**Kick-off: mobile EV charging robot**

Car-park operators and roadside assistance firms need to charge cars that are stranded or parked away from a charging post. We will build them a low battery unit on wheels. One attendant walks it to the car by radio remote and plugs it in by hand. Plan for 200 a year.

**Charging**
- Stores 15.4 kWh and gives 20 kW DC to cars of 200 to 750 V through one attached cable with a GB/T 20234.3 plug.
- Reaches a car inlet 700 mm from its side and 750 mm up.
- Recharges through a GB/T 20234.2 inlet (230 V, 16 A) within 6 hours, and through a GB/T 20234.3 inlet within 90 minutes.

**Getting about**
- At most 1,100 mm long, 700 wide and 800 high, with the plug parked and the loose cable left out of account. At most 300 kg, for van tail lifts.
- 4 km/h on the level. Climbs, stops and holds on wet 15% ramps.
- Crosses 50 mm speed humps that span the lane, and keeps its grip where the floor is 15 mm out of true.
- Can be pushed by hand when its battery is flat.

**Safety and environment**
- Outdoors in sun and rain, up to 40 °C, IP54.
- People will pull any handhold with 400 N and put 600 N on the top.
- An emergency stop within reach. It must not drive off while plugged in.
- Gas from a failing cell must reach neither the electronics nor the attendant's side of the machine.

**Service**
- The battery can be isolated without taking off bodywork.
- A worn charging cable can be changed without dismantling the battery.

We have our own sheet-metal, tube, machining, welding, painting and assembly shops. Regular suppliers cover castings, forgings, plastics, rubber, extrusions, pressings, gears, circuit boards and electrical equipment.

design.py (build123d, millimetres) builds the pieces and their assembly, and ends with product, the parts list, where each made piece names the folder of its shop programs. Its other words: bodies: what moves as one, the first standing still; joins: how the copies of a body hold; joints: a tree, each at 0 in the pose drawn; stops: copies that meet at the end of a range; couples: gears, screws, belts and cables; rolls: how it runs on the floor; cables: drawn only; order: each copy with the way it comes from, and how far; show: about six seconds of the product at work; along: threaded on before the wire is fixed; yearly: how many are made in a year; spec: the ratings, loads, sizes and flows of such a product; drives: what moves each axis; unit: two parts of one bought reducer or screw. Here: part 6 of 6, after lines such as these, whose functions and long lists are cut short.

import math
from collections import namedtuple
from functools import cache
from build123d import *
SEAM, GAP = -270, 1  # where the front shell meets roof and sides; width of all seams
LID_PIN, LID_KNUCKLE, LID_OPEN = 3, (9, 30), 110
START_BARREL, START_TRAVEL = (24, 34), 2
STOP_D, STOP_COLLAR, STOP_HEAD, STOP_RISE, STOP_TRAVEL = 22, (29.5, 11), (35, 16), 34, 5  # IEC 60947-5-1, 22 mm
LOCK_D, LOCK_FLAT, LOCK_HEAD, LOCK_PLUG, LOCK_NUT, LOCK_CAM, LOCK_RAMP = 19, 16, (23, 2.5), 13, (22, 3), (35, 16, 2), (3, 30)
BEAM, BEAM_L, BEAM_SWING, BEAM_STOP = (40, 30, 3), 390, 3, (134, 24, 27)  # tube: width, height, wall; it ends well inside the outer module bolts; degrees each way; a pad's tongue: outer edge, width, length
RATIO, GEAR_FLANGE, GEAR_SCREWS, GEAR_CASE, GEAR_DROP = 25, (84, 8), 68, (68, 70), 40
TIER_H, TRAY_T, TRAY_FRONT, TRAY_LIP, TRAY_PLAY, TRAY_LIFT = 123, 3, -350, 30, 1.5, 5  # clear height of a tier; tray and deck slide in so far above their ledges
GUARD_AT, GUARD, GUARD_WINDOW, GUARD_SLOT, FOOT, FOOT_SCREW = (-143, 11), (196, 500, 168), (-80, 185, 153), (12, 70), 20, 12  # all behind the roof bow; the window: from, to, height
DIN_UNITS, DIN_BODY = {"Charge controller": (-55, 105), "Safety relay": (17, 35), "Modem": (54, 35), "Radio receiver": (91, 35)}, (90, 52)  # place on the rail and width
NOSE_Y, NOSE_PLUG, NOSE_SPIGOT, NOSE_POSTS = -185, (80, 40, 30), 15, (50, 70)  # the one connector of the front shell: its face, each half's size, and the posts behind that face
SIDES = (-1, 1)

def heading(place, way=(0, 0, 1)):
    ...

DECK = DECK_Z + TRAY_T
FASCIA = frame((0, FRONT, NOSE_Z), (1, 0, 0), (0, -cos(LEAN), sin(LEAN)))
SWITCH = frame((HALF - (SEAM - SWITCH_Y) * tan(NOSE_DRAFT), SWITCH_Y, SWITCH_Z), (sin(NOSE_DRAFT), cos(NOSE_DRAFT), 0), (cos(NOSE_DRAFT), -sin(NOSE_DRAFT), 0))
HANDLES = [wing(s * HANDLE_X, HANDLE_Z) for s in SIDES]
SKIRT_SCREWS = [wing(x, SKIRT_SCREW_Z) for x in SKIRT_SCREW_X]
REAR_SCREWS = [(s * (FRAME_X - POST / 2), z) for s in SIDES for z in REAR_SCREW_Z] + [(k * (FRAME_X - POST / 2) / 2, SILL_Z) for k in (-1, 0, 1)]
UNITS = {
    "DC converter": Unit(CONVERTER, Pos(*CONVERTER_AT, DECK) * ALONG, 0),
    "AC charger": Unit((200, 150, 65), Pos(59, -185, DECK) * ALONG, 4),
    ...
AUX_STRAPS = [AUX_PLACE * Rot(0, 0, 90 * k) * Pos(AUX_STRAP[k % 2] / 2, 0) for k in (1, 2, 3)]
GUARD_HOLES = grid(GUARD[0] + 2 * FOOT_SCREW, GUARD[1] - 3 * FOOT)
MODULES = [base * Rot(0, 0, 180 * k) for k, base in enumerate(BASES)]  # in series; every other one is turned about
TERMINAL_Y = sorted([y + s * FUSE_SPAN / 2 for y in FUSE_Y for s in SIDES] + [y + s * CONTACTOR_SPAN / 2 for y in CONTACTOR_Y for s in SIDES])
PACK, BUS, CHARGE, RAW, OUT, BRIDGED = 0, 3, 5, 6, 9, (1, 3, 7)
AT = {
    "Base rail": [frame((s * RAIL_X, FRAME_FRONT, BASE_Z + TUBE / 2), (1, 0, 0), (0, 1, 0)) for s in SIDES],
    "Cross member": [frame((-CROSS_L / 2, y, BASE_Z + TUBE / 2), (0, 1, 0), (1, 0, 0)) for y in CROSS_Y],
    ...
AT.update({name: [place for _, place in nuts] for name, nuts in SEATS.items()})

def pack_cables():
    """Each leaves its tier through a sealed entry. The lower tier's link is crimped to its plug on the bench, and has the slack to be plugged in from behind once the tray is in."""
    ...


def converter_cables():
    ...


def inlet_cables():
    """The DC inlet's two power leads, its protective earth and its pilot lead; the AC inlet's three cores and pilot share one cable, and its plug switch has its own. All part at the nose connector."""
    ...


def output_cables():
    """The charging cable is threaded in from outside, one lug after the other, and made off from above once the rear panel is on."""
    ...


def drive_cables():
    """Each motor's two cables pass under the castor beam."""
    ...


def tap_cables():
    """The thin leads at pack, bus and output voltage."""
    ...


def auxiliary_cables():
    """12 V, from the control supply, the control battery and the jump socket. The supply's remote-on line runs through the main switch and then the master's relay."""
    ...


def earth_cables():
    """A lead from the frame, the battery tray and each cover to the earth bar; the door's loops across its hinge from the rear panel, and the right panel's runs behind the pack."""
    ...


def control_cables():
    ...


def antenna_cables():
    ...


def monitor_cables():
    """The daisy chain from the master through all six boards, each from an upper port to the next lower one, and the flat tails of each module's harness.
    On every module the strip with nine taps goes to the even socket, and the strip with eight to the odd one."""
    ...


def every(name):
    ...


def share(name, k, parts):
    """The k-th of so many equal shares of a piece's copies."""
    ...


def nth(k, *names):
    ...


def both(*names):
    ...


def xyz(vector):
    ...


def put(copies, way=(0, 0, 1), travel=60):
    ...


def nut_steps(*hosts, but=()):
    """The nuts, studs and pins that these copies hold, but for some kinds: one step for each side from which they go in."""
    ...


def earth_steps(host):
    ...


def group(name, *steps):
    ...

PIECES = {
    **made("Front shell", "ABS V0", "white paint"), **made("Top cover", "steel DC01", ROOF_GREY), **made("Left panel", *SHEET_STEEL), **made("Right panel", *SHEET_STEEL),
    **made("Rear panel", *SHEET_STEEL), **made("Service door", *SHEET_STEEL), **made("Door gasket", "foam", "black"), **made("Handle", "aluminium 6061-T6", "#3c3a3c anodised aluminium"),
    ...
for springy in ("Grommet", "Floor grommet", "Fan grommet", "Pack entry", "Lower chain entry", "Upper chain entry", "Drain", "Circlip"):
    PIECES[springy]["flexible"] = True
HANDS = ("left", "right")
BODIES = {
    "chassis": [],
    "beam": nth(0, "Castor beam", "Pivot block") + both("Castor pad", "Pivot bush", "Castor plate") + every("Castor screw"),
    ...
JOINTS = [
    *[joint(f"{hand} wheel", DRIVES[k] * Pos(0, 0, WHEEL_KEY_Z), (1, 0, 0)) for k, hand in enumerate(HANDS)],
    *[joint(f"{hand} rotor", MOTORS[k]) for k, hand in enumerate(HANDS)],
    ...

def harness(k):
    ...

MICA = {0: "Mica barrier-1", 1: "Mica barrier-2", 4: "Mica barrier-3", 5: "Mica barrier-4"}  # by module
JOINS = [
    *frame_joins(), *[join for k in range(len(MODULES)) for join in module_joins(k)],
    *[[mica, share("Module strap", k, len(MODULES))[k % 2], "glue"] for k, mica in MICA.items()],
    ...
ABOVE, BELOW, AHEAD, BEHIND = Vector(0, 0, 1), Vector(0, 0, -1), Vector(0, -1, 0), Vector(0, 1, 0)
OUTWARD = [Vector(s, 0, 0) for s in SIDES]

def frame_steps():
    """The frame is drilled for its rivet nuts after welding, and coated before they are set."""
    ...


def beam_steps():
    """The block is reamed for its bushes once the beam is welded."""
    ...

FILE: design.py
def drive_steps(k):
    out, name = OUTWARD[k], f"{HANDS[k]} drive"
    rings = [nth(2 * k + j, "Bearing outer ring", "Bearing inner ring") for j in (0, 1)]
    return [
        group(name, put(nth(k, "Bearing housing")), put(nth(k, "Shaft seal"), out, 20), put(rings[1], -out), put(nth(k, "Outer spacer", "Inner spacer"), -out), put(rings[0], -out), put(nth(k, "Stub axle"), out, 130),
              put(nth(k, "Circlip"), -out, 70), put(nth(k, "Gearbox key"), AHEAD, 20), put(nth(k, "Gearbox case", "Gearbox output", "Gearbox input"), -out, 70), put(share("Gearbox screw", k, 2), -out),
              put(nth(k, "Motor stator", "Motor rotor"), AHEAD), put(share("Motor screw", k, 2), AHEAD, 160)),
        {"put": [f"@{name}"], "path": [xyz(out * -100), [0, 0, -130]]}, put(share("Housing bolt", k, 2), out, 100), put(nth(k, "Wheel key"), AHEAD, 20),
        put(nth(k, "Wheel centre", "Tyre"), out, 100), put(nth(k, "End washer"), out), put(nth(k, "Axle bolt"), out),
        put(nth(k, "Castor plate", "Castor fork", "Castor wheel"), BELOW), put(share("Castor screw", k, 2), BELOW), put(nth(k, "Motor cable clip"), BELOW), put(nth(k, "Clip screw"), BELOW),
    ]


def module_steps(k):
    """The stack is squeezed to length in a fixture while its straps go on. Hung from the four holes in its end plates' outer faces, the module comes down behind the seam hoop, into its wall and onto its two pins."""
    own = lambda name: share(name, k, len(MODULES))
    along, across = heading(MODULES[k], (0, 1, 0)), heading(MODULES[k], (1, 0, 0))
    ends = [(j, own("End plate")[j], own("Terminal post")[1 - j], way) for j, way in enumerate((along, -along))]
    return [*[group(f"module {k + 1} end {j + 1}", put([plate]), put([post], ABOVE, 30)) for j, plate, post, _ in ends], group(
        f"module {k + 1}", put(nth(k, "Module liner")), put(own("Cell")[::2]), put(own("Cell")[1::2], ABOVE, 100),
        *[step for j, _, _, way in ends for step in (put([own("End pad")[j]], way, 30), put([f"@module {k + 1} end {j + 1}"], way, 30))],
        *[put([own(name)[j]], way) for name in ("Side sheet", "Module strap") for j, way in enumerate((across, -across))], put(own("Strap screw")[:4], -along, 20), put(own("Strap screw")[4:], along, 20),
        put(own("Cell link") + own("Terminal bar"), ABOVE, 20), put([harness(k)], ABOVE, 20), put(nth(k, "Module lid"), ABOVE, 30), put(nth(k, "Monitor board"), BEHIND, 20), put(own("Monitor screw"), BEHIND, 20),
        *([put([MICA[k]], OUTWARD[1], 20)] if k in MICA else [])), {"put": [f"@module {k + 1}"], "path": [[0, 0, TIER_H + 2 * GAP], [0, 80, 0], [0, 0, 420]]}]


def tier_steps(tier):
    return [*[step for k in range(3 * tier, 3 * tier + 3) for step in module_steps(k)], put(share("Module bolt", tier, 2), ABOVE, 120),
            *[put([entry], way, 20) for entry, way in zip(share("Pack entry", tier, 2), (AHEAD, BEHIND))], put(share("Module busbar", tier, 2) + share("Pack lug", tier, 2), ABOVE, 30), put(share("Terminal screw", tier, 2), ABOVE, 30),
            put(share("Terminal cover", tier, 2), ABOVE, 50), put(share("Cover rivet", tier, 2), ABOVE, 20)]


def slid_in(name, level):
    """From behind, on two skids that keep its seal off the wall below; its screws come in from the sides."""
    screws = share("Ledge screw", level, 2)
    return [{"put": [f"@{name}"], "path": [[0, 0, TRAY_LIFT], [0, 800, 0]]}, *[{"put": screws[3 * k:3 * k + 3], "path": [[0, 0, 45], xyz(OUTWARD[k] * 60)]} for k in (0, 1)]]


def switchgear_steps(*numbers):
    """The lugs, tap terminals and screws of these terminals of both columns."""
    def standing(*names):
        return [copy for name in names for copy, place in zip(every(name), AT[name]) if round(place.position.Y) in [round(TERMINAL_Y[number]) for number in numbers]]

    layers = [standing("Switchgear busbar", "Switchgear lug"), standing("Upright lug"), standing("Tap terminal"), standing("Switchgear screw")]
    return [put(copies, ABOVE, 50) for copies in layers if copies]


def deck_steps():
    """The deck is wired on the bench, but for the pack's and the charging cable's lugs. With the disconnect's plug out, the pack's two cables close no circuit; their lugs stay capped until the deck is in."""
    on_deck = [f"{name}-1" for name, unit in UNITS.items() if unit.place.position.Z == DECK]
    return [
        group("shelf", put(["Control shelf-1"]), *nut_steps("Control shelf-1"), put(every("Standoff"), BELOW, 20), put(["DIN rail-1", "Master board-1"], ABOVE, 20), put(every("Rail screw") + every("Master screw"), ABOVE, 20), put(nth(0, *DIN_UNITS), ABOVE, 20)),
        group("duct", put(["Fan duct-1"]), *[{"put": nth(k, "Fan frame", "Fan rotor"), "path": [[0, -2, 0], [0, 0, -160]]} for k in (0, 1)], put(every("Fan screw"), BEHIND, 50),
              *[{"put": [nut], "path": [[0, -15, 0], [0, 0, -160]]} for nut in every("Fan nut")], put(every("Fan grommet"), ABOVE, 20)),
        group("stay", put(["Cable stay-1"]), *nut_steps("Cable stay-1")),
        *[group(f"strap {k + 1}", put(nth(k, "Battery strap")), put(pads[:1], BELOW, 10), put(pads[1:], heading(strap, (-1, 0, 0)), 10)) for k, strap in enumerate(AUX_STRAPS) for pads in [share("Battery pad", k, len(AUX_STRAPS))]],
        group("deck", put(["Equipment deck-1"]), *nut_steps("Equipment deck-1"), put(["Pack seal-2"], BELOW, 20), put(["Grommet-2"], ABOVE, 20),
              put(on_deck + every("Fuse") + every("Meter") + every("Contactor"), ABOVE, 100), put(every("Deck screw"), ABOVE, 100), *switchgear_steps(*range(PACK + 1, OUT)),
              put(["@stay"], ABOVE, 100), put([f"@strap {k + 1}" for k in range(len(AUX_STRAPS))], ABOVE, 100), put(["@duct"], ABOVE, 100), put(["@shelf"], ABOVE, 170), put(every("Foot nut")[:-len(GUARD_HOLES)], ABOVE, 170),
              put(every("Loom post") + every("Tall loom post"), ABOVE, 170), put(every("Loom clip")[:-1] + ["Nose socket-1"], ABOVE, 40), put(every("Loom screw")[:-2], ABOVE, 30)),
        *slid_in("deck", 1), *switchgear_steps(PACK), put(every("Loom clip")[-1:] + ["Riser clip-1"], AHEAD, 20), put(every("Loom screw")[-2:], AHEAD, 20),
    ]


def nose_steps():
    face, side, screws = heading(FASCIA), heading(SWITCH), every("Frame screw")
    fittings = [("Stop", "Stop head", AHEAD), ("Main switch", "Main switch knob", side)]
    return [
        *[group(f"{hand} bracket", put([bracket]), *nut_steps(bracket)) for hand, bracket in zip(HANDS, both("Handle bracket"))],
        group("nose", put(["Front shell-1"]), put(["Floor seal-1"], BEHIND, 200), put(nth(0, "Screen case", "Screen face", "Screen gasket"), face), put(every("Screen clamp"), -face, 40), put(every("Clamp screw"), -face, 20),
              put(nth(0, "Start button body", "Start button cap"), face), put(["Start button nut-1"], -face, 40), put(["Stop collar-1"], AHEAD),
              *[put(nth(0, f"{kind} inlet body", f"{kind} inlet lid"), AHEAD, 100) for kind in ("AC", "DC")], put(every("Inlet screw"), AHEAD), put(every("Inlet nut"), BEHIND),
              *[step for k, way in enumerate(map(heading, HANDLES)) for step in (
                  put([f"@{HANDS[k]} bracket"], -way), *[put(share(name, k, 2), way, 20) for name in ("Handle sleeve", "Handle seal")], put(nth(k, "Handle"), way), put(share("Handle screw", k, 2), -way, 40))],
              *[step for name, moving, way in fittings for step in (put(nth(0, name + " body", moving), way), put(nth(0, name + " nut"), -way, 40), put(nth(0, name + " contacts"), -way, 40))]),
        put(["Seam seal-1"], AHEAD, 30), put(["Roof seal-1"]), put(["@nose"], AHEAD, 220), put(screws[:2], OUTWARD[0], 40), put(screws[2:], OUTWARD[1], 40), *[put([name], heading(place), 20) for name, place in zip(every("Skirt screw"), SKIRT_SCREWS)],
        {"put": ["Nose plug-1"], "path": [[0, -NOSE_SPIGOT, 0], [0, 0, 100]]},
    ]


def cover_steps():
    """The rear screws stay slack until the roof is down. The disconnect's plug makes the robot live: it goes in when all covers are on, and the door is hung over it."""
    feet, rear, grilles = every("Foot nut")[-len(GUARD_HOLES):], every("Rear screw"), every("Grille screw")
    return [
        *[put(nth(k, "Side seal"), OUTWARD[k], 20) for k in (0, 1)],
        group("left side", put(["Left panel-1"]), *earth_steps("Left panel-1"), put(["Lap seal-1"], OUTWARD[0], 20)), put(["@left side"], OUTWARD[0]),
        group("right side", put(["Right panel-1"]), *nut_steps("Right panel-1"), *earth_steps("Right panel-1"), put(both("Intake seal") + ["Lap seal-2"], OUTWARD[1], 20)), put(["@right side"], OUTWARD[1]),
        *[put(share("Side screw", k, 2), OUTWARD[k], 30) for k in (0, 1)],
        group("rear", put(["Rear panel-1"]), *nut_steps("Rear panel-1"), *earth_steps("Rear panel-1"),
              put(nth(0, "Door gasket", "Plug holster", "Outlet gland", "Exhaust seal", "Hatch seal", "Jump socket"), BEHIND, 40), put(nth(0, "Brake release body", "Brake release head"), BEHIND, 20),
              put(nth(0, "Outlet gland nut", "Rear seal", "Jump socket nut", "Brake release nut"), AHEAD, 40), put(["Brake release contacts-1"], AHEAD, 20), put(every("Holster screw"), BEHIND, 90)),
        put(["@rear"], BEHIND), put(rear[:len(REAR_SCREWS)], BEHIND, 30),
        # the charging cable, from outside through its gland
        put(["Charging plug-1"], OUTWARD[0]), *[{"put": [copy], "path": [[30, 0, 0], [0, -FOOT, 0], [0, 0, 150]]} for copy in ("Output cable clip-1", "Clip screw-3")], *switchgear_steps(OUT),
        put(["Switchgear guard-1"], ABOVE, 200), put(feet, ABOVE, 200),
        group("loop", put(["Top loop-1"]), put(every("Loop insert"), BELOW, 20), put(["Antenna-1"], BELOW)),
        group("roof", put(["Top cover-1"]), put(every("Roof stiffener") + ["Roof rib-1"], BELOW, 80), *nut_steps("Roof rib-1"), *earth_steps("Top cover-1"), put(["Antenna grommet-1"], ABOVE, 20),
              put(["@loop"]), put(every("Loop screw"), BELOW, 80)), put(["@roof"], ABOVE, 100),
        *[put(share("Lip screw", k, 2), OUTWARD[k], 30) for k in (0, 1)], put(rear[len(REAR_SCREWS):], BEHIND, 30),
        *[step for k in (0, 1) for step in (group(f"intake {k + 1}", put(nth(k, "Intake grille")), put(nth(k, "Intake filter"), OUTWARD[0], 20)), put([f"@intake {k + 1}"], OUTWARD[1], 30))], put(grilles[:-4], OUTWARD[1], 20),
        group("exhaust", put(["Exhaust grille-1"]), put(["Exhaust filter-1"], AHEAD, 30)), put(["@exhaust"], BEHIND, 30), put(grilles[-4:], BEHIND, 20),
        group("hatch", put(["Battery hatch-1"]), put(["Hatch pad-1"], AHEAD, 20)), put(["Control battery-1"], BEHIND, 180), put(["@hatch"], BEHIND, 30), put(every("Hatch screw"), BEHIND, 20),
        put(["Disconnect plug-1"], BEHIND),
        group("door", put(["Service door-1"]), *nut_steps("Service door-1"), *earth_steps("Service door-1"), put(["Door magnet-1"], AHEAD, 20),
              put(nth(0, "Lock barrel"), BEHIND, 20), put(["Lock nut-1"], AHEAD, 20), put(["Lock cam-1"], AHEAD, 20),  # the plug comes in its barrel, and only the cam is screwed on from inside
              *[put(nth(k, "Hinge wall leaf", "Hinge door leaf"), BEHIND, 20) for k in (0, 1)], put(share("Hinge screw", 1, 2), BEHIND, 20)),
        {"put": ["@door"], "path": [[LOCK_CAM[1], 0, 0], [0, 30, 0]]}, put(share("Hinge screw", 0, 2), BEHIND, 90),
    ]


ORDER = [
    *frame_steps(), *beam_steps(), *drive_steps(0), *drive_steps(1), put(["Motor driver-1"]), put(every("Pan screw"), ABOVE, 110), *tier_steps(0),
    group("tray", put(["Battery tray-1"]), *nut_steps("Battery tray-1"), put(["Pack front wall-2"]), put(["Pack rear wall-2"]), *earth_steps("Battery tray-1"),
          put(["Pack seal-1"], BELOW, 20), put(["Grommet-1"], ABOVE, 20), put(["Upper chain entry-1"], BEHIND, 20)), *slid_in("tray", 0), *tier_steps(1),
    put(["Door sensor-1"]), put(["Disconnect base-1"], ABOVE, 130), put(every("Tray screw"), ABOVE, 130),
    {"put": ["Link plug-1"], "path": [[0, 0, -25], [0, 60, 0]]}, *deck_steps(), *nose_steps(), *cover_steps(),
]

product = {
    "name": "Mobile EV charging robot",
    "yearly": 200,
    "pieces": PIECES,
    "bodies": BODIES,
    "joins": JOINS,
    "joints": JOINTS,
    "stops": [{"joint": "beam", "at": -s * BEAM_SWING, "between": [pad, "Cross member-1"]} for s, pad in zip(SIDES, both("Castor pad"))],
    "couples": [{"follows": f"{hand} rotor", "drive": f"{hand} wheel", "ratio": s * RATIO, "between": nth(k, "Gearbox input", "Gearbox output"), "unit": True} for k, (s, hand) in enumerate(zip(SIDES, HANDS))],
    # 1.27 N m x 25 x 0.85, three times that at peak; 120 rpm is 4.5 km/h
    "drives": [{"joint": f"{hand} wheel", "by": nth(k, "Motor stator", "Motor rotor"), "rated": 27, "peak": 80, "speed": 720, "brake": True} for k, hand in enumerate(HANDS)],
    "rolls": {"along": [0, -1, 0], "wheels": [[f"{hand} {wheel}", f"{tyre}-{k + 1}"] for wheel, tyre in (("wheel", "Tyre"), ("castor wheel", "Castor wheel")) for k, hand in enumerate(HANDS)]},
    # Rails
    #   Pack, 96 cells: 307 V, 68 A. Disconnect with a 160 A fuse between the tiers, 100 A fuse, shunt, two main contactors with pre-charge, then the bus.
    #   Behind the 100 A fuse and ahead of the contactors, through the fuse block: the control supply (1 A). Its remote-on line runs through the main switch's second contact and a relay on the master board.
    #   The master starts on the standby battery, and holds that relay shut only while every cell is above 2.8 V; once it drops, the pack feeds nothing, and the control fuse's cut-off saves the standby battery.
    #   Bus, 307 V: the converter (68 A); the DC inlet through two contactors (50 A); through the fuse block the AC charger (11 A), vehicle supply (0.5 A) and drive supply (4 A, enabled after pre-charge).
    #   Output, 200 to 750 V, 67 A at most, 20 kW: converter, fuse and meter, two contactors, output cable. The vehicle supply feeds its A+ and A- pins with 12 V, 10 A.
    #   The insulation monitor watches output and bus. The transducer reads the inlet and the car ahead of their contactors, and the master reads all six auxiliary contacts.
    #   Mains, 230 V, 16 A: AC inlet to AC charger. Its earth, the DC inlet's (16 mm2), the output cable's, and a lead from the frame, the battery tray and each steel cover meet on the earth bar.
    #   Inlets, screen, start button, stop button and main switch all part at the nose connector; with its plug out the stop circuit is open.
    #   48 V, 21 A and 60 A peak: drive supply to motor driver, and back to the pack in braking. Each motor (10 A, 30 A peak) and its brake (24 V, 0.35 A) share an orange cable; its encoder (5 V) has a grey one.
    #   12 V, 9 A: control supply, standby battery and jump socket, through the control fuse and the main switch, to the master board. It feeds seven coils (0.5 A each), two fans (1.5 A each), meters, screen, start button and the units on the rail.
    #   Ahead of the main switch, the button on the rear wall feeds the release unit, which holds both brakes off while it is pressed, so that the robot can be pushed.
    #   Each monitor board lives on its own module (51 V, 10 mA), reads 16 cells and two thermistors, and reports over the isolated daisy chain, which ends at the first module.
    #   Stop: both NC contacts, the door switch and the disconnect's interlock go to the safety relay. Its contacts carry the coils' supply, the converter's enable and the driver's torque enable, without which the brakes close.
    #   The torque enable also runs through the holster's switch, the AC inlet's plug switch, the charge controller's plug-present contact and the radio's stop relay: the robot drives only with its plug parked, both inlets empty and its remote in range.
    "cables": [lead for leads in (pack_cables, converter_cables, inlet_cables, output_cables, drive_cables, tap_cables, auxiliary_cables, earth_cables, control_cables, antenna_cables, monitor_cables) for lead in leads()],
    "order": ORDER,
    "show": [
        {"move": {"main switch": 90}, "seconds": 0.4},
        {"move": {"roll": 400}, "seconds": 2},
        {"move": {"left castor": 180, "right castor": -180, "roll": 280}, "seconds": 0.8},
        {"move": {"roll": 0}, "seconds": 1.2},
        {"move": {"start": START_TRAVEL}, "seconds": 0.3},
        {"move": {"start": 0, "left fan": 1080, "right fan": 1080, "AC lid": LID_OPEN, "DC lid": LID_OPEN}, "seconds": 1},
        {"move": {"AC lid": 0, "DC lid": 0, "stop": STOP_TRAVEL}, "seconds": 0.8},
    ],
    "spec": {"grams": 230000, "volts": 307, "watts": 20000, "ip": 54, "loads": [
        {"on": "Handle-1", "newtons": 400, "way": xyz(AHEAD)}, {"on": "Top loop-1", "newtons": 400, "way": xyz(ABOVE)}, {"on": "Top cover-1", "newtons": 600, "way": xyz(BELOW)}]},
}
